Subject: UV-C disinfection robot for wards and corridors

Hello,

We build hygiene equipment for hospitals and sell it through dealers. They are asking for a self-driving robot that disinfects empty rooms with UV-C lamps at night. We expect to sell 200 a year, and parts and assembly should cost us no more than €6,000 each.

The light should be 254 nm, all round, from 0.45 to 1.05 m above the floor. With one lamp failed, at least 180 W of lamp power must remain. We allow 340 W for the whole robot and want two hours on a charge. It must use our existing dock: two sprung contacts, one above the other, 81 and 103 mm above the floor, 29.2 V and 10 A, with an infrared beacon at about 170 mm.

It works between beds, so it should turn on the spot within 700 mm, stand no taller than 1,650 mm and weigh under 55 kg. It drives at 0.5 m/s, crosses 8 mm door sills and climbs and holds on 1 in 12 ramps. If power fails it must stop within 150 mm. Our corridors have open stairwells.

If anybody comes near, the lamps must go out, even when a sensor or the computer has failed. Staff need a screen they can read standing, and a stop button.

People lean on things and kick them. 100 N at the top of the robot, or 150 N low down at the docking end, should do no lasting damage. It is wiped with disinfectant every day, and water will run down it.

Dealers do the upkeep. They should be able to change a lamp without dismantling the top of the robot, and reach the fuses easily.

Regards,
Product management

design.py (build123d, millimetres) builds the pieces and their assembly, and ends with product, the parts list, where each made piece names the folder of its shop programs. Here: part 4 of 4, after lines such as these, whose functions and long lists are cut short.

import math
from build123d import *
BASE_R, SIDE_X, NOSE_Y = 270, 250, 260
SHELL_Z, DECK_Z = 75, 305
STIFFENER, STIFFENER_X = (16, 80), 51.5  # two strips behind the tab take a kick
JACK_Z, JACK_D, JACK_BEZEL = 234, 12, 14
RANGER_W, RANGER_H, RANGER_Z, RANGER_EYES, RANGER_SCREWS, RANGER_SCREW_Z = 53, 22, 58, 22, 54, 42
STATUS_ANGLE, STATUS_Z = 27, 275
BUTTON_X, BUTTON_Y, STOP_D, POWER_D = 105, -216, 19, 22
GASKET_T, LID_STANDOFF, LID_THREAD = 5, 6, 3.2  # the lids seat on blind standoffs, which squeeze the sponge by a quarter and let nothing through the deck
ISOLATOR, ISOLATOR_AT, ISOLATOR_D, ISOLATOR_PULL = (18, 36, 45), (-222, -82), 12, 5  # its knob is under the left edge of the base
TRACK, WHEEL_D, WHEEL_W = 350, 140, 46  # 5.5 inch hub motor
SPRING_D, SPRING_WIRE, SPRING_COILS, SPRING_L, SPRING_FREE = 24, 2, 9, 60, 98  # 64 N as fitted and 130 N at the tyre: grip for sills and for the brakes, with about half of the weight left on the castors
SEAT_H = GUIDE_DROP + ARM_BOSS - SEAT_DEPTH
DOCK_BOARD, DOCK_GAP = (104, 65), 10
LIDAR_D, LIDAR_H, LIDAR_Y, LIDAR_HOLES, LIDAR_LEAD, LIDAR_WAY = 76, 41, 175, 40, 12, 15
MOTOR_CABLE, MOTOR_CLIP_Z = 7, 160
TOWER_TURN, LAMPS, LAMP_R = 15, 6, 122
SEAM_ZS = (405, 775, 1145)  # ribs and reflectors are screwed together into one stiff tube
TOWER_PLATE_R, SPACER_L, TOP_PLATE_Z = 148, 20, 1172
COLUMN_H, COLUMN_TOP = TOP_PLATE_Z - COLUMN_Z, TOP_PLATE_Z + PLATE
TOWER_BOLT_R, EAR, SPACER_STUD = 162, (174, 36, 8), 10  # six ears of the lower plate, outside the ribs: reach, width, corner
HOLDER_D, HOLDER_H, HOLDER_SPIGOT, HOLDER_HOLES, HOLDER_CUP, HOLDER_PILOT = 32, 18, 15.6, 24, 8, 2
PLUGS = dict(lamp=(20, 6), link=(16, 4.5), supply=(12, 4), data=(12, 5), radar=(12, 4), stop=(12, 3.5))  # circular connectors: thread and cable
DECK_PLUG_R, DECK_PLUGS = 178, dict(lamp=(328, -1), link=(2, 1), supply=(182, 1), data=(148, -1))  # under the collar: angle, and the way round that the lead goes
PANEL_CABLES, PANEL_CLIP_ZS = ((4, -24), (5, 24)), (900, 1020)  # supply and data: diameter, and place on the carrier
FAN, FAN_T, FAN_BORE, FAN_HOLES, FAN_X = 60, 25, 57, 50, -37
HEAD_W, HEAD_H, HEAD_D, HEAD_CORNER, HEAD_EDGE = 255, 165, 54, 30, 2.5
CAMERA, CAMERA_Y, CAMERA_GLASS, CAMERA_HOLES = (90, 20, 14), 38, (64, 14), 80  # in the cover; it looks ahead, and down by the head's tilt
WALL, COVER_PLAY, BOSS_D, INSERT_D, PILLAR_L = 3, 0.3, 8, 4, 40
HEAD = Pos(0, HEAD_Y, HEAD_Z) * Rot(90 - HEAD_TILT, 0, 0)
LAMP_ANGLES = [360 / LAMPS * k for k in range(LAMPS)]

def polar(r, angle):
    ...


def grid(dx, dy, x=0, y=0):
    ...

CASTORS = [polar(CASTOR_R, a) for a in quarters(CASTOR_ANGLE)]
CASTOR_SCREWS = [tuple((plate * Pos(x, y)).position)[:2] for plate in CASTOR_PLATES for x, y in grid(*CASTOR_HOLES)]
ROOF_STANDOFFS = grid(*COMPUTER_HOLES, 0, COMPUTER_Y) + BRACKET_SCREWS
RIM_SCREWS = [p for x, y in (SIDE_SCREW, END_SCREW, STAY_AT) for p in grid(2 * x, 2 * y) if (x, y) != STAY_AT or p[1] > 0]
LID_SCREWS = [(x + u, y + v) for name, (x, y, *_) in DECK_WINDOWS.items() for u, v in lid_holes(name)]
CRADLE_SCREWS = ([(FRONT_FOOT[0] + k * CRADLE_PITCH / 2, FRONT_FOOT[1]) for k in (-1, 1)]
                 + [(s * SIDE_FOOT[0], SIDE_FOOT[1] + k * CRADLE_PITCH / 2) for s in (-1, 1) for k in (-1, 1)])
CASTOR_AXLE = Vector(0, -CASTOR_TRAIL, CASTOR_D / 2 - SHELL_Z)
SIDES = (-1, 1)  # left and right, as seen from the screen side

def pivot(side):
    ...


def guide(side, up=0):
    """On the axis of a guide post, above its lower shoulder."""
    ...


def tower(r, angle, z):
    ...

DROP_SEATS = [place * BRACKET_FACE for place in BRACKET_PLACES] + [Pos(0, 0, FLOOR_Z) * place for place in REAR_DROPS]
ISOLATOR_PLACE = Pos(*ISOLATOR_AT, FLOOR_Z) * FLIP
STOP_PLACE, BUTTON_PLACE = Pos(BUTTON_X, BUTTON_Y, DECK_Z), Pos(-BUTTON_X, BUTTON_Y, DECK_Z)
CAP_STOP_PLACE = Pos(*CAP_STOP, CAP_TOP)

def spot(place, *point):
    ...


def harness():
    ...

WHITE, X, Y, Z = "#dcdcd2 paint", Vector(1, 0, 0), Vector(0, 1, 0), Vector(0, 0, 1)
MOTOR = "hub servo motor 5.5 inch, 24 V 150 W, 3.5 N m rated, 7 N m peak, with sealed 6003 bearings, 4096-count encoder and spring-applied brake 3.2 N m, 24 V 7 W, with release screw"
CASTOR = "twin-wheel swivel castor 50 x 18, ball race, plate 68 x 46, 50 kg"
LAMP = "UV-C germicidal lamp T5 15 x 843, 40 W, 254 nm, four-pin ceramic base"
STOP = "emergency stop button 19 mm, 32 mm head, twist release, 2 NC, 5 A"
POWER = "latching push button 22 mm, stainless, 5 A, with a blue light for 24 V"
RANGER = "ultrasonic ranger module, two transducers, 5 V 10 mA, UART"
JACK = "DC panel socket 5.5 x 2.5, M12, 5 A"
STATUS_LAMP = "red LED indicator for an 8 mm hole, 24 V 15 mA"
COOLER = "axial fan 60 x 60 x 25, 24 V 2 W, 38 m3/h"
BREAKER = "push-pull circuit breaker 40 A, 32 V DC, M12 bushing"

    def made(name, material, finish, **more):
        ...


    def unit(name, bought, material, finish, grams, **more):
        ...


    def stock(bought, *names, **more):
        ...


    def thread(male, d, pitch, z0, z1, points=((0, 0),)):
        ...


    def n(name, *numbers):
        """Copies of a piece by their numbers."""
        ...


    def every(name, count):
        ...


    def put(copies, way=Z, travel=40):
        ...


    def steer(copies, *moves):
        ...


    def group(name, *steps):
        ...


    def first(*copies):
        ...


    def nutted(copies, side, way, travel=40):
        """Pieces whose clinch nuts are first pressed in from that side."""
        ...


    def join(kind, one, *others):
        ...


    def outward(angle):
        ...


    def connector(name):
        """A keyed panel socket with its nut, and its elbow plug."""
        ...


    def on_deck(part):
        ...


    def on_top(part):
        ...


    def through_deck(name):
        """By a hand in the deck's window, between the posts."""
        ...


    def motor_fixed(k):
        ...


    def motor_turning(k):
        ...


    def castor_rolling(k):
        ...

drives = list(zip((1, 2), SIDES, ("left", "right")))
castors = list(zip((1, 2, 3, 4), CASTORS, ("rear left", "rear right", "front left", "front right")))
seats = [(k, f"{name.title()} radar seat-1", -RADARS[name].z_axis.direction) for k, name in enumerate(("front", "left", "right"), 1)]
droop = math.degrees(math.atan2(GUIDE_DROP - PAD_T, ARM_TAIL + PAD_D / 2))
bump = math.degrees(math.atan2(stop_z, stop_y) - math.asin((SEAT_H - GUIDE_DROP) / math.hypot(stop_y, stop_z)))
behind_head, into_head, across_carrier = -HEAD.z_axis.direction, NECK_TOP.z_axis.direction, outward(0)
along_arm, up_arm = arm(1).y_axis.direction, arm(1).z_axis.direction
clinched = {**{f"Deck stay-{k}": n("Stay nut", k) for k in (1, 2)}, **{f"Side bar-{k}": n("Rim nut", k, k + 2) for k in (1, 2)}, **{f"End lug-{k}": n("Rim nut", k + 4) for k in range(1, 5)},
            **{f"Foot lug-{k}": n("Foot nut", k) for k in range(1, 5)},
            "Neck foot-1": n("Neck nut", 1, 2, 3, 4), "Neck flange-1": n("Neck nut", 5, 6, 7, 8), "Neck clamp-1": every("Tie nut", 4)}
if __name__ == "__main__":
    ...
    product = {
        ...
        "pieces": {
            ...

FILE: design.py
            **made("Battery tray", "galvanised steel DX51D", "zinc steel"),
            **made("Battery strap", "galvanised steel DX51D", "zinc steel"),
            **made("Battery mat", "foam", "black foam"),
            **made("Strap pad", "foam", "black foam"),  # soft EPDM sponge, 25 kPa at a quarter squeeze
            **{k: v for name in ("Board lid", "Fuse lid", "Sensor bracket") for k, v in made(name, "galvanised steel DX51D", "zinc steel").items()},
            **{k: v for name in ("Board gasket", "Fuse gasket") for k, v in made(name, "foam", "black foam").items()},  # soft closed-cell EPDM sponge
            **made("Bumper foam", "foam", "#dcdcd2 foam"),  # closed-cell, 40 kPa at half squeeze
            **{k: v for name in ("Front", "Left", "Right") for k, v in made(f"{name} radar seat", "PA12", "white plastic").items()},
            **made("Electronics tray", "aluminium 5052-H32", "aluminium"),
            **{k: v for name in ("Power board", "Control board", "Lamp board", "Dock board") for k, v in made(name, "FR4", "green plastic").items()},
            **{k: v for name in ("Lower plate", "Top plate", "Ballast carrier", "Reflector") for k, v in made(name, "aluminium 5052-H32", "aluminium").items()},
            **made("Rib", "aluminium 6063-T6", WHITE),
            **made("Neck clamp", "mild steel S235", "zinc steel"),
            **made("Head shell", "ABS", WHITE),
            **made("Head cover", "ABS", WHITE),
            **unit("Motor axle", MOTOR, "steel C45", "steel", 150),
            **unit("Motor stator", MOTOR, "electrical steel", "dark grey steel", 580),
            **unit("Motor winding", MOTOR, "copper", "copper", 400),
            **unit("Encoder board", MOTOR, "FR4", "green plastic", 8),
            **unit("Motor bearing inner", MOTOR, "bearing steel 100Cr6", "steel", 12),
            **unit("Motor bearing outer", MOTOR, "bearing steel 100Cr6", "steel", 27),
            **unit("Motor magnets", MOTOR, "NdFeB in a steel ring", "nickel", 290),
            **unit("Motor drum", MOTOR, "aluminium A380", "aluminium", 370),
            **unit("Motor cover", MOTOR, "aluminium A380", "aluminium", 140),
            **unit("Encoder ring", MOTOR, "ferrite", "black plastic", 15),
            **unit("Drive tyre", MOTOR, "rubber", "black rubber", 215),
            **unit("Brake disc", MOTOR, "friction lining", "dark grey plastic", 15),
            **unit("Brake magnet", MOTOR, "steel and copper", "zinc steel", 370),
            **unit("Brake cap", MOTOR, "aluminium A380", "black paint", 50),
            **unit("Motor outlet", MOTOR, "PA6", "black plastic", 3),
            **unit("Castor plate", CASTOR, "zinc steel", "zinc steel", 90),
            **unit("Castor fork", CASTOR, "zinc steel", "zinc steel", 110),
            **unit("Castor hub", CASTOR, "PP", "grey plastic", 24),
            **unit("Castor tyre", CASTOR, "rubber", "#343436 rubber", 18),
            **unit("Battery", "LiFePO4 battery pack 25.6 V 36 Ah, with 50 A protection board, thermistor and CAN charge gauge", "cells in a PVC case", "#2458a8 plastic", 8000),
            **unit("Motor driver", "two-axis hub servo driver 24 V, 15 A a motor, CAN, with an enable input and two brake outputs", "aluminium", "black paint", 430),
            **unit("Converter", "DC-DC converter 24 V to 12 V, 5 A", "aluminium", "aluminium", 130),
            **unit("Navigation computer", "fanless computer 12 V 15 W, with Ethernet, inertial unit and audio amplifier", "aluminium", "dark grey paint", 650),
            **unit("Lidar", "time-of-flight lidar 360 degrees, 25 m, 12 V 3 W", "PC", "black plastic", 190, threads=thread(False, 3, 0.5, 0, 7, grid(LIDAR_HOLES, LIDAR_HOLES))),
            **unit("Ultrasonic ranger", RANGER, "ABS", "black plastic", 22, threads=thread(False, 3, 0.5, 0, -8, [(s * RANGER_SCREWS / 2, RANGER_SCREW_Z - RANGER_Z) for s in SIDES])),
            **unit("Transducer", RANGER, "aluminium", "dark grey paint", 2),
            **unit("Drop sensor", "time-of-flight floor sensor 30 to 600 mm, 4 degree beam, 250 Hz, 5 V 40 mA, output 3.3 V while the floor is within its taught range", "ABS", "black plastic", 5),
            **unit("Contact edge", "self-adhesive switching edge 25 x 8, 660 long, with 8k2 end resistor and sleeved lead", "rubber EPDM", "#dcdcd2 rubber", 125),
            **unit("Depth camera", "depth and colour camera 87 x 58 degrees, 0.2 to 5 m, USB, 5 V 2 W", "glass and aluminium", "black plastic", 45, threads=thread(False, 3, 0.5, 0, -7, [(s * CAMERA_HOLES / 2, 0) for s in SIDES])),
            **unit("Isolator", BREAKER, "PBT", "black plastic", 55, threads=thread(True, ISOLATOR_D, 1, 0, 11)),
            **unit("Isolator knob", BREAKER, "PBT", "red plastic", 2),
            **unit("Isolator nut", BREAKER, "brass", "nickel", 2.5, threads=thread(False, ISOLATOR_D, 1, 0, 3)),
            **{k: v for name in PLUGS for k, v in connector(name).items()},
            **unit("Charge socket", JACK, "PBT", "black plastic", 6, threads=thread(True, JACK_D, 1, 0, -10)),
            **unit("Socket nut", JACK, "brass", "nickel", 1, threads=thread(False, JACK_D, 1, 0, 2.5)),
            **unit("Status lamp", STATUS_LAMP, "PC", "red plastic", 4, threads=thread(True, 8, 0.75, 0, -16)),
            **unit("Status nut", STATUS_LAMP, "brass", "nickel", 0.6, threads=thread(False, 8, 0.75, 0, 2)),
            **unit("Stop switch", STOP, "stainless steel 304", "stainless steel", 30, threads=thread(True, STOP_D, 1, 0, -16)),
            **unit("Stop button", STOP, "aluminium", "#a3162c paint", 18),
            **unit("Stop nut", STOP, "brass", "nickel", 4, threads=thread(False, STOP_D, 1, 0, 3)),
            **unit("Power switch", POWER, "stainless steel 304", "stainless steel", 29, threads=thread(True, POWER_D, 1, 0, -16)),
            **unit("Power button", POWER, "PC", "#2a55f0 plastic", 2),
            **unit("Power nut", POWER, "brass", "nickel", 5, threads=thread(False, POWER_D, 1, 0, 3)),
            **unit("Loudspeaker", "loudspeaker 52 x 52 x 33, 4 ohm, 5 W", "zinc steel", "black paint", 105),
            **unit("Fan frame", COOLER, "PBT-GF30", "black plastic", 38),
            **unit("Fan rotor", COOLER, "PBT-GF30", "dark grey plastic", 26),
            **unit("Ballast", "electronic ballast 24 V DC for one 40 W UV tube", "aluminium", "aluminium", 170),
            **unit("Lamp holder", "ceramic four-pin lamp holder 4P-SE, 2 A 600 V, with guide cup, lead and plug", "ceramic", "white ceramic", 32, threads=thread(False, 3, 0.5, 0, 7, [(0, s * HOLDER_HOLES / 2) for s in SIDES])),
            **unit("UV tube", LAMP, "glass", "#8fe8ff glass", 80),
            **unit("Lamp base", LAMP, "ceramic", "white ceramic", 10),
            **unit("Lamp end", LAMP, "ceramic", "white ceramic", 9),
            **unit("Touch panel", "7 inch touch panel computer, 12 V 8 W, with Ethernet, USB, and dual-band wireless on an aerial socket", "glass and aluminium", "#0c1020 plastic", 420),
            **unit("Presence radar", "24 GHz FMCW people-tracking radar, 5 V 110 mA, 6 m, beam 120 x 70 degrees, CAN, with own-speed input and a contact that closes while no one is seen", "FR4 in an ABS frame", "blue plastic", 8),
            **unit("Radar end plug", "keyed six-pole terminator plug, 120 ohm across CAN, with the two loop poles bridged", "pa66", "white plastic", 0.8),
            **unit("Aerial", "self-adhesive dual-band aerial 45 x 12", "FR4", "black plastic", 1),
            **unit("Pivot bush", "flanged plain bush 10 x 12 x 10, flange 18, plastic", "filled pa6 with solid lubricant", "dark grey plastic", 0.71),
            **unit("Pivot screw", "shoulder screw 10 x 40, M8, ISO 7379, 12.9", "alloy steel 12.9", "blackened steel", 38.9, threads=thread(True, 8, 1.25, -2.8, -13)),
            **unit("Hammer nut", "hammer nut for profile 20, slot 6, M5, steel", "mild steel", "zinc steel", 1, threads=thread(False, 5, 0.8, 1.3, -3.1)),
            **unit("Clip hammer nut", "hammer nut for profile 20, slot 6, M4, steel", "mild steel", "zinc steel", 1.1, threads=thread(False, 4, 0.7, 1.3, -3.1)),
            **{k: v for name, d, grams in (("Motor clip", MOTOR_CABLE, 0.7), ("Supply clip", PANEL_CABLES[0][0], 0.55), ("Data clip", PANEL_CABLES[1][0], 0.6))
               for k, v in unit(name, f"nylon P-clip {d} mm, 10 wide, M4, black", "pa6", "black plastic", grams, flexible=True).items()},
            **unit("Dock standoff", "hexagon standoff M3 x 10, tapped through, brass", "brass", "brass", 1.6, threads=thread(False, 3, 0.5, 0, DOCK_GAP)),
            **unit("Lid standoff", "closed-end self-clinching standoff M3 x 6, thread 3.2 deep, steel", "zinc steel", "zinc steel", 0.54, threads=thread(False, 3, 0.5, LID_STANDOFF, LID_STANDOFF - LID_THREAD)),
            **unit("Cover pillar", "brass pillar M3 x 40, male and female", "brass", "brass", 8, threads=thread(True, 3, 0.5, 0, -6) + thread(False, 3, 0.5, PILLAR_L, PILLAR_L - 8)),

            **unit("Tower spacer", "male-female hexagon standoff M6 x 20 + 10, 10 across flats, steel", "mild steel", "zinc steel", 13.6, threads=thread(True, 6, 1, 0, -SPACER_STUD) + thread(False, 6, 1, SPACER_L, SPACER_L - 10)),
            **unit("Lid plug", "hole plug 12 mm, flat head 15.5, panel 0.8 to 3.2", "pa66", "#dcdcd2 plastic", 0.64),
            **unit("Contact stud", "flanged brass stud M4 x 22", "brass C260", "brass", 2.4, threads=thread(True, 4, 0.7, 2, 22)),
            **unit("Ring terminal", "crimp ring terminal M4, 4-6 mm2", "copper, tinned", "tin", 1.7),
            **{k: v for name, size in (("Trunk grommet", "30 x 24, 3 mm"), ("Lead grommet", "20 x 16, 3 mm"), ("Carrier grommet", "20 x 16, 1 mm"), ("Lidar grommet", "20 x 16, 1 mm"))
               for k, v in unit(name, f"push-in rubber grommet {size} panel", "rubber EPDM", "black rubber", 2).items()},
            **unit("Lamp grommet", "push-in silicone grommet 24 x 18.6, 3 mm panel", "silicone", "white silicone", 2.5),
            # Every screw and stud that has no lock nut is set with removable thread locker, which also seals those that pass through the deck.
            # Those that pass through or go into ABS, polycarbonate or acrylic have a dry nylon patch instead: the liquid cracks these.
            **stock("ISO7045 M3x4", "Board lid screw"),
            **stock("ISO7045 M3x5", "Fuse lid screw"),
            **stock("ISO7045 M3x6", "Speaker screw", "Drop sensor screw", "Bracket screw", "Board screw", "Computer screw", "Lidar screw", "Dock screw", "Lamp board screw"),
            **stock("ISO7045 M3x8", "Holder screw"),
            **stock("ISO7045 M6x10", "Rim screw"),
            **stock("ISO7380 M3x8", "Window screw", "Ranger screw", "Seam screw", "Cover screw", "Camera screw", "Radar seat screw", finish="stainless steel"),
            **stock("ISO7380 M4x8", "Unit screw", "Motor clip screw", "Carrier screw"),
            **stock("ISO7380 M4x10", "Tie screw", finish="stainless steel"),
            **stock("ISO7380 M4x10", "Ballast screw", "Clip screw", "Cap screw"),
            **stock("ISO7380 M4x12", "Rib screw"),
            **stock("ISO7380 M4x35", "Fan screw"),
            **stock("ISO7380 M5x6", "Tray screw"),
            **stock("ISO7380 M5x8", "Strap screw", "Tab screw"),
            **stock("ISO7380 M5x10", "Neck screw"),
            **stock("ISO7380 M5x12", "Foot screw", "Head screw"),
            **stock("ISO7380 M5x16", "Post foot screw", "Post head screw"),
            **stock("ISO4762 M4x6", "Collar screw"),
            **stock("ISO4762 M5x12", "Block screw"),
            **stock("ISO4762 M5x14", "Castor screw", "Wedge screw"),
            **stock("ISO4762 M6x20", "Clamp screw"),  # 2.5 N m: the flat then holds three times the peak torque, and the plate stays straight
            **stock("ISO4762 M6x12", "Tower bolt"),
            **stock("ISO4032 M4", "Contact nut", "Terminal nut"),
            **stock("ISO10511 M4", "Ballast nut", "Clip nut", "Fan nut"),
            **stock("ISO7040 M5", "Castor nut"),
            **stock("ISO7040 M6", "Spring nut"),
            **stock("ISO7089 M4", "Clip washer"),
            **stock("ISO7089 M5", "Tab washer", "Foot washer"),
            **stock("ISO7089 M6", "Tower washer"),
            **stock("MAGNET 10x3", "Collar magnet"),
            **stock("CLINCH M4", "Collar nut", "Carrier nut", "Cap nut", "Tie nut"),
            **stock("CLINCH M5", "Foot nut", "Neck nut"),
            **stock("CLINCH M6", "Deck nut", "Rim nut", "Stay nut"),
            **stock("STANDOFF M3x8", "Tray standoff", "Roof standoff", "Carrier standoff"),
            **stock("INSERT M3x5", "Head insert", "Radar seat insert"),
        },
        "bodies": {
            "frame": ["Floor plate-1"],
            **{f"{name} arm": [f"Swing arm-{k}", f"Axle clamp-{k}", *n("Clamp screw", 2 * k - 1, 2 * k), *n("Pivot bush", 2 * k - 1, 2 * k), *motor_fixed(k)] for k, _, name in drives},
            **{f"{name} wheel": motor_turning(k) for k, _, name in drives},
            **{f"{name} fork": [f"Castor fork-{k}"] for k, _, name in castors},
            **{f"{name} rollers": castor_rolling(k) for k, _, name in castors},
            "fan": ["Fan rotor-1"],
            "stop button": ["Stop button-1"],
            "cap stop button": ["Stop button-2"],
            "power button": ["Power button-1"],
            "isolator knob": ["Isolator knob-1"],
        },
        "joins": [
            # TIG stitch welds; the stays and the tab's stiffeners are spot welded. The shell is welded on a fixture: a master deck and floor plate, on posts, to which its lugs are pinned.
            *join("weld", "Shell-1", "Slot floor-1", "Slot roof-1", *every("Side bar", 2), *every("End lug", 4), *every("Foot lug", 4), *every("Tab stiffener", 2)),
            *join("weld", "Slot wall-1", "Slot floor-1", "Slot roof-1", "Shell-1"),
            *join("weld", "Slot roof-1", *every("Deck stay", 2)),
            *join("weld", "Collar band-1", "Collar ring-1", *every("Collar lug", 3)),
            *join("weld", "Cap band-1", "Cap lid-1", *every("Cap lug", 3)),
            *join("weld", "Neck-1", "Neck foot-1", "Neck flange-1"),
            # silver braze, by torch
            *join("solder", "Contact bar-1", *n("Contact stud", 1, 2)), *join("solder", "Contact bar-2", *n("Contact stud", 3, 4)),
            *join("press", "Deck-1", *every("Deck nut", LAMPS), *every("Collar nut", 3), *every("Lid standoff", len(LID_SCREWS))),
            *join("press", "Top plate-1", *every("Cap nut", 3)),
            *[j for k in (1, 2, 3) for j in join("glue", f"Collar lug-{k}", f"Collar magnet-{k}") + join("magnet", "Deck-1", f"Collar magnet-{k}")],
            *join("press", "Slot roof-1", *every("Roof standoff", len(ROOF_STANDOFFS))),
            *join("press", "Electronics tray-1", *every("Tray standoff", 8)),
            *join("press", "Ballast carrier-1", *every("Carrier nut", 4), *every("Carrier standoff", 4)),
            *[j for copy, nuts in clinched.items() for j in join("press", copy, *nuts)],
            *join("press", "Head shell-1", *every("Head insert", 4)),  # knurled, and sunk in hot
            *[j for k, seat, _ in seats for j in join("press", seat, *n("Radar seat insert", 2 * k - 1, 2 * k))],
            *join("press", "Presence radar-4", "Radar end plug-1"),  # held by its contacts and the socket's walls
            *[[f"Lamp base-{k}", f"Lamp holder-{k}", "press"] for k in range(1, LAMPS + 1)],  # the pins plug into sprung contacts, and pull out by hand
            *[j for k in (1, 2) for j in (*join("press", f"Swing arm-{k}", *n("Pivot bush", 2 * k - 1, 2 * k)),  # the bushes are sold oversize for an H7 bore
                                          *join("glue", f"Spring cap-{k}", f"Bump stop-{k}"), *join("glue", f"Guide wedge-{k}", f"Rebound pad-{k}"))],
            *join("snap", "Lower plate-1", "Trunk grommet-1", *every("Lead grommet", LAMPS)),
            *join("snap", "Top plate-1", f"Lead grommet-{LAMPS + 1}", *every("Lamp grommet", LAMPS)),
            *join("snap", "Ballast carrier-1", *every("Carrier grommet", 3)),
            *join("snap", "Cap lid-1", *every("Lid plug", 3)), *join("snap", "Slot wall-1", "Lidar grommet-1"),
            *[j for k in range(1, LAMPS + 1) for j in join("glue", f"UV tube-{k}", f"Lamp base-{k}", f"Lamp end-{k}")],  # cemented by the lamp's maker
            # self-adhesive foam, edge, modules and aerial
            *join("glue", "Battery strap-1", "Strap pad-1"),
            *join("glue", "Board lid-1", "Board gasket-1"), *join("glue", "Fuse lid-1", "Fuse gasket-1"),
            *join("glue", "Shell-1", "Contact edge-1", *every("Bumper foam", 2)), *join("glue", "Contact edge-1", *every("Bumper foam", 2)),
            *join("glue", "Head shell-1", "Aerial-1"),
            *[[f"Presence radar-{k}", seat, "glue"] for k, seat, _ in seats],
            *join("glue", "Head cover-1", "Presence radar-4"),
        ],
        "joints": [
            *[{"name": f"{name} suspension", "type": "hinge", "on": "frame", "moves": f"{name} arm", "at": list(pivot(s).position), "axis": [1, 0, 0], "range": [-round(bump, 2), round(droop, 2)]} for _, s, name in drives],
            *[{"name": f"{name} drive", "type": "hinge", "on": f"{name} arm", "moves": f"{name} wheel", "at": [s * TRACK / 2, 0, WHEEL_D / 2], "axis": [1, 0, 0]} for _, s, name in drives],
            *[{"name": f"{name} swivel", "type": "hinge", "on": "frame", "moves": f"{name} fork", "at": [x, y, SHELL_Z], "axis": [0, 0, 1]} for _, (x, y), name in castors],
            *[{"name": f"{name} roll", "type": "hinge", "on": f"{name} fork", "moves": f"{name} rollers", "at": list(Vector(x, y, SHELL_Z) + CASTOR_AXLE), "axis": [1, 0, 0]} for _, (x, y), name in castors],
            {"name": "fan", "type": "hinge", "on": "frame", "moves": "fan", "at": list(tower(FAN_X, 0, COLUMN_TOP).position), "axis": [0, 0, 1]},
            {"name": "stop", "type": "slide", "on": "frame", "moves": "stop button", "at": list(STOP_PLACE.position), "axis": [0, 0, -1], "range": [0, 4]},  # it latches down, and a twist lets it go
            {"name": "cap stop", "type": "slide", "on": "frame", "moves": "cap stop button", "at": list(CAP_STOP_PLACE.position), "axis": [0, 0, -1], "range": [0, 4]},
            {"name": "power", "type": "slide", "on": "frame", "moves": "power button", "at": list(BUTTON_PLACE.position), "axis": [0, 0, -1], "range": [0, 3]},  # it latches at every other push
            {"name": "isolator", "type": "slide", "on": "frame", "moves": "isolator knob", "at": list(ISOLATOR_PLACE.position), "axis": [0, 0, -1], "range": [0, ISOLATOR_PULL]},  # it latches in and out
        ],
        "stops": [{"joint": f"{name} suspension", "at": round(angle, 2), "between": [f"Swing arm-{k}", f"{piece}-{k}"]} for k, _, name in drives for angle, piece in ((-bump, "Bump stop"), (droop, "Rebound pad"))],
        "springs": [{"copy": f"Spring-{k}", "from": [f"{name} arm", list(guide(s, SEAT_H).position)], "to": ["frame", list(guide(s, SEAT_H + SPRING_L).position)]} for k, s, name in drives],
        # Direct drive. Without current the brakes give 91 N, and hold the robot on 10 degrees; with 50 ms of delay they stop it in 96 mm from 0.5 m/s, 14 from 0.15 and 8 from 0.1.
        # The controller keeps to 0.5 m/s2 and 0.5 m/s, or 0.4 down a ramp, for which the floor sensors' lead of 214 is ample, and to 0.15 m/s while lidar, camera or ranger see anything within 0.6 m on its way.
        # The bumper is 33 deep, and 15 along the way at its corners. The robot backs at 0.1 m/s, on to its dock or the way it came.
        # To push the robot, the screen frees the wheels; with a flat battery, the screw in each brake's cap does.
        "drives": [{"joint": f"{name} drive", "by": [f"Motor stator-{k}", f"Motor magnets-{k}"], "rated": 3.5, "peak": 7, "speed": 1200, "brake": True} for k, _, name in drives],
        "rolls": {"along": [0, 1, 0], "wheels": [[f"{name} drive", f"Drive tyre-{k}"] for k, _, name in drives] + [[f"{name} roll", *n("Castor tyre", 2 * k - 1, 2 * k)] for k, _, name in castors]},
        # Battery, 25.6 V 50 A: by way of the 40 A isolator to the power board, which fuses every branch. Its gauge reports current and charge by CAN.
        #   drives, 24 V 16 A peak: fuse 20 A, relay K1, which closes once relay K4 has charged the servo driver through a resistor, from the same fuse and for half a second at most; one cable to each hub motor carries its phases, Hall sensors, encoder and brake.
        #   brakes, 24 V 0.6 A: from the stop buttons' first contacts, through a transistor that is on only with K1's coil, to the driver's brake outputs and enable input.
        #   lamps, 24 V 11 A: fuse 15 A, relay K2, lamp board; there a soft-starting transistor switch, then an electronic fuse, a current shunt and a cable for each ballast, and a four-core lead on to each holder. The fan runs on this rail.
        #   dock, 29.2 V 10 A: contact bars, ideal diode, relay K3, fuse 15 A; the battery never feeds the bars. Hand charger, 29.2 V 3 A: socket, diode, fuse 5 A.
        #   logic, 24 V 4 A: fuse 5 A, power button, then the converter and K3's coil; behind a 2 A electronic fuse the control board and the stop buttons' first contacts, behind a 250 mA one their second. The electronic fuses latch off, and reset when the robot is switched off and on.
        # The two stop buttons are in series, the cap's by way of the lamp board and the link: their first contacts feed K1, K4, the brakes and the enable; their second feed K2 and the radar loop. The control board switches the other end of all four coils, and reads each relay's output.
        # Gates on the control board drop K1, the enable and the brakes when the contact edge is pressed or cut, or a floor sensor loses the floor, without the software; that can bridge the gates of the edge and the front pair, or those of the rear pair, for two seconds, to back off, but never both.
        # The radar loop runs out through the contacts of all four radars, and from the end plug in the last one back to the lamp board's switch: a person, a dead radar or any broken core puts the lamps out, without K2 or the controller.
        # The radars give range, bearing and speed of each target by CAN, and are told the robot's own speed, so that walls don't count as people. The controller bars the lamps if the loop stays closed while a radar reports someone.
        # Converter, 12 V 5 A: navigation computer and touch panel. The computer feeds lidar and loudspeaker, and has Ethernet to the panel and a serial line to the control board.
        # The panel has the robot's only radio, with the aerial in the head; it feeds the depth camera by USB, which sees overhangs, stairs and people ahead.
        # Control board, 5 V 1 A: dock board, both rangers, four drop sensors, the contact edge and, through the lamp board, the radars; CAN to driver, battery and radars; 24 V to the status lamp.
        # Base, column and cap are each wired alone; four plugs on the deck and four on the top plate, no two of a group alike, join them.
        "cables": harness(),
        "order": [
            first("Floor plate-1"),
            put(every("Pivot block", 2), -Z), put(every("Block screw", 8)),
            *[step for k, s, name in drives for step in (
                group(f"{name} drive", first(f"Swing arm-{k}"), put(f"Pivot bush-{2 * k - 1}", -X), put(f"Pivot bush-{2 * k}", X), put(motor_fixed(k) + motor_turning(k), -up_arm, 60),
                      put(f"Axle clamp-{k}", -up_arm), put(n("Clamp screw", 2 * k - 1, 2 * k), -up_arm)),
                steer(f"@{name} drive", -Z * 30, along_arm * 27, -Z * 90), put(f"Pivot screw-{k}", X * s, 65),
                group(f"{name} wedge", first(f"Guide wedge-{k}"), put(f"Rebound pad-{k}", up_arm)), put(f"@{name} wedge", -Y),
                group(f"{name} cap", first(f"Spring cap-{k}"), put(f"Bump stop-{k}", -up_arm)))],
            put(every("Wedge screw", 4), -Z), put(every("Guide post", 2), up_arm, 70), put(every("Spring", 2), up_arm, 110),
            put("@left cap", up_arm, 90), put("@right cap", up_arm, 90), put(every("Spring nut", 2), up_arm),
            *[put([f"Castor plate-{k}", f"Castor fork-{k}", *castor_rolling(k)], -Z) for k, _, _ in castors],
            put(every("Castor screw", 16)),
            *[steer(f"Castor nut-{k}", -Z * 7, (Vector(*p) - Vector(*CASTORS[(k - 1) // 4])).normalized() * 30) for k, p in enumerate(CASTOR_SCREWS, 1)],
            put(n("Drop sensor", 3, 4)), put(n("Drop sensor screw", 5, 6, 7, 8)), put(["Isolator-1", "Isolator knob-1"]), put("Isolator nut-1", -Z),
            put(["Motor driver-1", "Converter-1"]), put(every("Unit screw", 6)), put("Loudspeaker-1", -Z), put(every("Speaker screw", 4), -Z),
            put("Battery tray-1"), put(every("Tray screw", 4)), put("Battery mat-1"), put("Battery-1"),
            group("strap", first("Battery strap-1"), put("Strap pad-1", -Z)), put("@strap", Z, 160), put(every("Strap screw", 4)),
            put(every("Post", 4)), put(every("Post foot screw", 4), -Z), put(every("Hammer nut", 4), Z, 70), put(every("Clip hammer nut", 2), Z, 180),
            *[put(f"{piece}-{k}", X * s) for piece in ("Motor clip", "Clip washer", "Motor clip screw") for k, s, _ in drives],
            group("electronics", first("Electronics tray-1"), put(every("Tray standoff", 8), -Z), put(["Power board-1", "Control board-1"]), put(every("Board screw", 8))),
            put("@electronics", Z, 90), *[put(n(piece, k, k + 1), way) for piece in ("Tab washer", "Tab screw") for k, way in ((1, -Y), (3, Y))],
            group("shell",
                  first("Shell-1"), put(every("Tab stiffener", 2), Y), put("Slot floor-1", -Z, 160), put("Slot wall-1", Z, 140),
                  group("roof", first("Slot roof-1"), put(every("Roof standoff", len(ROOF_STANDOFFS)), -Z), *nutted(every("Deck stay", 2), -Z, Z)),
                  put("@roof", Z, 90), *nutted(every("Side bar", 2) + every("End lug", 4), -Z, Z), *nutted(every("Foot lug", 4), Z, -Z),
                  put("Lidar grommet-1", -Y), put("Lidar-1", Y, 140), put(every("Lidar screw", 4), -Z),
                  put("Window pane-1", Y), put(every("Window screw", 4), -Y), put(every("Dock standoff", 4), Y), put("Dock board-1", Y), put(every("Dock screw", 4), Y),
                  put("Contact block-1", -Y),
                  *[step for k in (1, 2) for step in (group(f"bar {k}", first(f"Contact bar-{k}"), put(n("Contact stud", 2 * k - 1, 2 * k), Y)), put(f"@bar {k}", -Y))],
                  put("Contact backing-1", Y), put(every("Contact nut", 4), Y), put(every("Ring terminal", 2), Y), put(every("Terminal nut", 2), Y),
                  *[step for k, way in ((1, Y), (2, -Y)) for step in (put([f"Ultrasonic ranger-{k}", *n("Transducer", 2 * k - 1, 2 * k)], way), put(n("Ranger screw", 2 * k - 1, 2 * k), -way))],
                  put(every("Bumper foam", 2), Y), put("Contact edge-1", Y),
                  put("Charge socket-1", -Y), put("Socket nut-1", Y), put("Status lamp-1", Vector(polar(1, STATUS_ANGLE))), put("Status nut-1", -Vector(polar(1, STATUS_ANGLE))),
                  *[step for k, way in enumerate((seat.z_axis.direction for seat in DROP_SEATS[:2]), 1) for step in (
                      group(f"floor sensor {k}", first(f"Sensor bracket-{k}"), put(f"Drop sensor-{k}", way), put(n("Drop sensor screw", 2 * k - 1, 2 * k), way)),
                      steer(f"@floor sensor {k}", Z * 3, X * -20 * SIDES[k - 1], Z * 80))], put(every("Bracket screw", 4)),
                  put("Navigation computer-1", Z, 80), put(every("Computer screw", 4))),
            put("@shell", Z, 290), put(every("Foot washer", 4), -Z), put(every("Foot screw", 4), -Z),
            group("deck",
                  first("Deck-1"), put(every("Deck nut", LAMPS) + every("Collar nut", 3) + every("Lid standoff", len(LID_SCREWS)), -Z), put(every("Collar screw", 3) + every("Tower spacer", LAMPS)),
                  put(["Stop switch-1", "Stop button-1"]), put("Stop nut-1", -Z), put(["Power switch-1", "Power button-1"]), put("Power nut-1", -Z)),
            put("@deck", Z, 60), put(every("Rim screw", len(RIM_SCREWS))), put(every("Post head screw", 4)),
            # The buttons' leads are plugged, and the sockets on the ends of the base's leads are fitted, through the deck's window.
            *[through_deck(name) for name in DECK_PLUGS], put(on_deck("connector nut")),
            # Both windows are then sealed. What runs down the lamps' bays on to the deck drains out through the gap under the collar.
            *[step for name in ("Board", "Fuse") for step in (group(f"{name} lid with gasket", first(f"{name} lid-1"), put(f"{name} gasket-1", -Z)), put(f"@{name} lid with gasket"))],
            put(every("Board lid screw", 8) + every("Fuse lid screw", 2)),
            group("column",
                  first("Lower plate-1"), put(["Trunk grommet-1", *every("Lead grommet", LAMPS)]), put(every("Lamp holder", LAMPS)), put(every("Holder screw", 2 * LAMPS), -Z),
                  group("ballasts", first("Ballast carrier-1"), put(n("Carrier nut", 1, 2)), put(n("Carrier nut", 3, 4), -Z), put(every("Carrier standoff", 4), -across_carrier),
                        put(every("Carrier grommet", 3), across_carrier), put(n("Ballast", 4, 5, 6), across_carrier), put(every("Ballast screw", 6), across_carrier),
                        put(n("Ballast", 1, 2, 3), -across_carrier), put(every("Ballast nut", 6), -across_carrier), put("Lamp board-1", across_carrier), put(every("Lamp board screw", 4), across_carrier),
                        put(every("Supply clip", 2) + every("Data clip", 2), across_carrier), put(n("Clip washer", 3, 4, 5, 6), across_carrier), put(every("Clip screw", 4), across_carrier), put(every("Clip nut", 4), -across_carrier)),
                  put("@ballasts"), put(n("Carrier screw", 1, 2), -Z), put(every("Rib", LAMPS)), put(every("Rib screw", 2 * LAMPS), -Z),
                  group("top", first("Top plate-1"), put(every("Cap nut", 3), -Z), put([f"Lead grommet-{LAMPS + 1}", *every("Lamp grommet", LAMPS)]), put(on_top("connector"), -Z), put(on_top("connector nut")),
                        put(["Fan frame-1", "Fan rotor-1"]), put(every("Fan screw", 4)), put(every("Fan nut", 4), -Z)),
                  put("@top"), put(every("Rib screw", 4 * LAMPS)[2 * LAMPS:]), put(n("Carrier screw", 3, 4)),
                  # The column is wired, and the holders' leads are plugged into the ballasts, while it is still open. In service, with collar and tube off, a reflector comes straight out and lays open the ballasts and the lamp board.
                  *[put(f"Reflector-{k}", outward(a), 70) for k, a in enumerate(LAMP_ANGLES, 1)],
                  *[put(n("Seam screw", *range(len(SEAM_ZS) * k + 1, len(SEAM_ZS) * (k + 1) + 1)), outward(a - s * 360 / LAMPS), 15) for k, (a, s) in enumerate((a, s) for a in LAMP_ANGLES for s in SIDES)]),
            put("@column", Z, 90), put(every("Tower washer", LAMPS)), put(every("Tower bolt", LAMPS)), put(on_deck("plug")),
            # The collar lifts off without tools, over cap and head: under it lie the fuses' lid, the tower's plugs and its bolts.
            group("collar", first("Collar band-1"), put("Collar ring-1"), put(every("Collar lug", 3), -Z), put(every("Collar magnet", 3), -Z)), put("@collar", Z, 920),
            # In service a tube is changed with the cap on: it is slid up 48 in its grommet, its foot is swung out over the collar, and it is drawn down.
            *[put([f"Lamp base-{k}", f"UV tube-{k}", f"Lamp end-{k}"], Z, 860) for k in range(1, LAMPS + 1)],
            group("cap",
                  first("Cap band-1"), put("Cap lid-1"), put(every("Cap lug", 3), -Z), put(["Stop switch-2", "Stop button-2"]), put("Stop nut-2", -Z),
                  group("head", first("Head shell-1"), put(every("Head insert", 4), behind_head, 60), put("Aerial-1", behind_head, 60),
                        group("neck", first("Neck-1"), *nutted(["Neck foot-1"], Z, -Z), *nutted(["Neck flange-1"], -into_head, Z)),
                        put("@neck", -into_head), *nutted(["Neck clamp-1"], -behind_head, into_head, 20), steer(every("Head screw", 4), into_head * 37, behind_head * 60),
                        put("Touch panel-1", behind_head, 60), put(every("Cover pillar", 4), behind_head, 60),
                        # All four radars are fitted and chained on the open cover.
                        group("cover", first("Head cover-1"), put(["Presence radar-4", "Depth camera-1"], -behind_head), put(every("Camera screw", 2), behind_head), put("Radar end plug-1", -behind_head),
                              *[step for k, seat, aim in seats for step in (
                                  group(f"radar {k}", first(seat), put(n("Radar seat insert", 2 * k - 1, 2 * k), behind_head), put(f"Presence radar-{k}", aim)), put(f"@radar {k}", -behind_head))],
                              put(every("Radar seat screw", len(CRADLE_SCREWS)), behind_head)),
                        put("@cover", behind_head, 60), put(every("Cover screw", 4) + every("Tie screw", 4), behind_head)),
                  put("@head"), put(every("Neck screw", 4), -Z, 90)),
            put(on_top("plug")), put("@cap", Z, 60), put(every("Cap screw", 3), Z, 90), put(every("Lid plug", 3)),
        ],
        "show": [
            {"move": {"power": 3}, "seconds": 0.3},
            {"move": {"roll": 500}, "seconds": 1.5},
            {"light": True, "seconds": 0.6},
            {"move": {"roll": 750, "left suspension": -5, "right suspension": -5}, "seconds": 0.8},
            {"move": {"roll": 1000, "left suspension": 0, "right suspension": 0}, "seconds": 0.8},
            {"move": {f"{name} swivel": 180 for _, _, name in castors}, "seconds": 0.7},
            {"move": {"roll": 850}, "seconds": 2},
        ],
        "spec": {"size": [2 * SIDE_X, None, 1500], "volts": 25.6, "watts": 340, "run_hours": 2,
                 "grams": 52000,
                 "loads": [{"on": "Head shell-1", "newtons": 100, "way": [0, 1, 0], "at": list(spot(HEAD, 0, HEAD_H / 2 - WALL, 0))},  # twice what tips the robot
                           {"on": "Shell-1", "newtons": 150, "way": [0, 1, 0], "at": [STIFFENER_X, -NOSE_Y, RANGER_Z]}]},  # a kick at the tab
    }
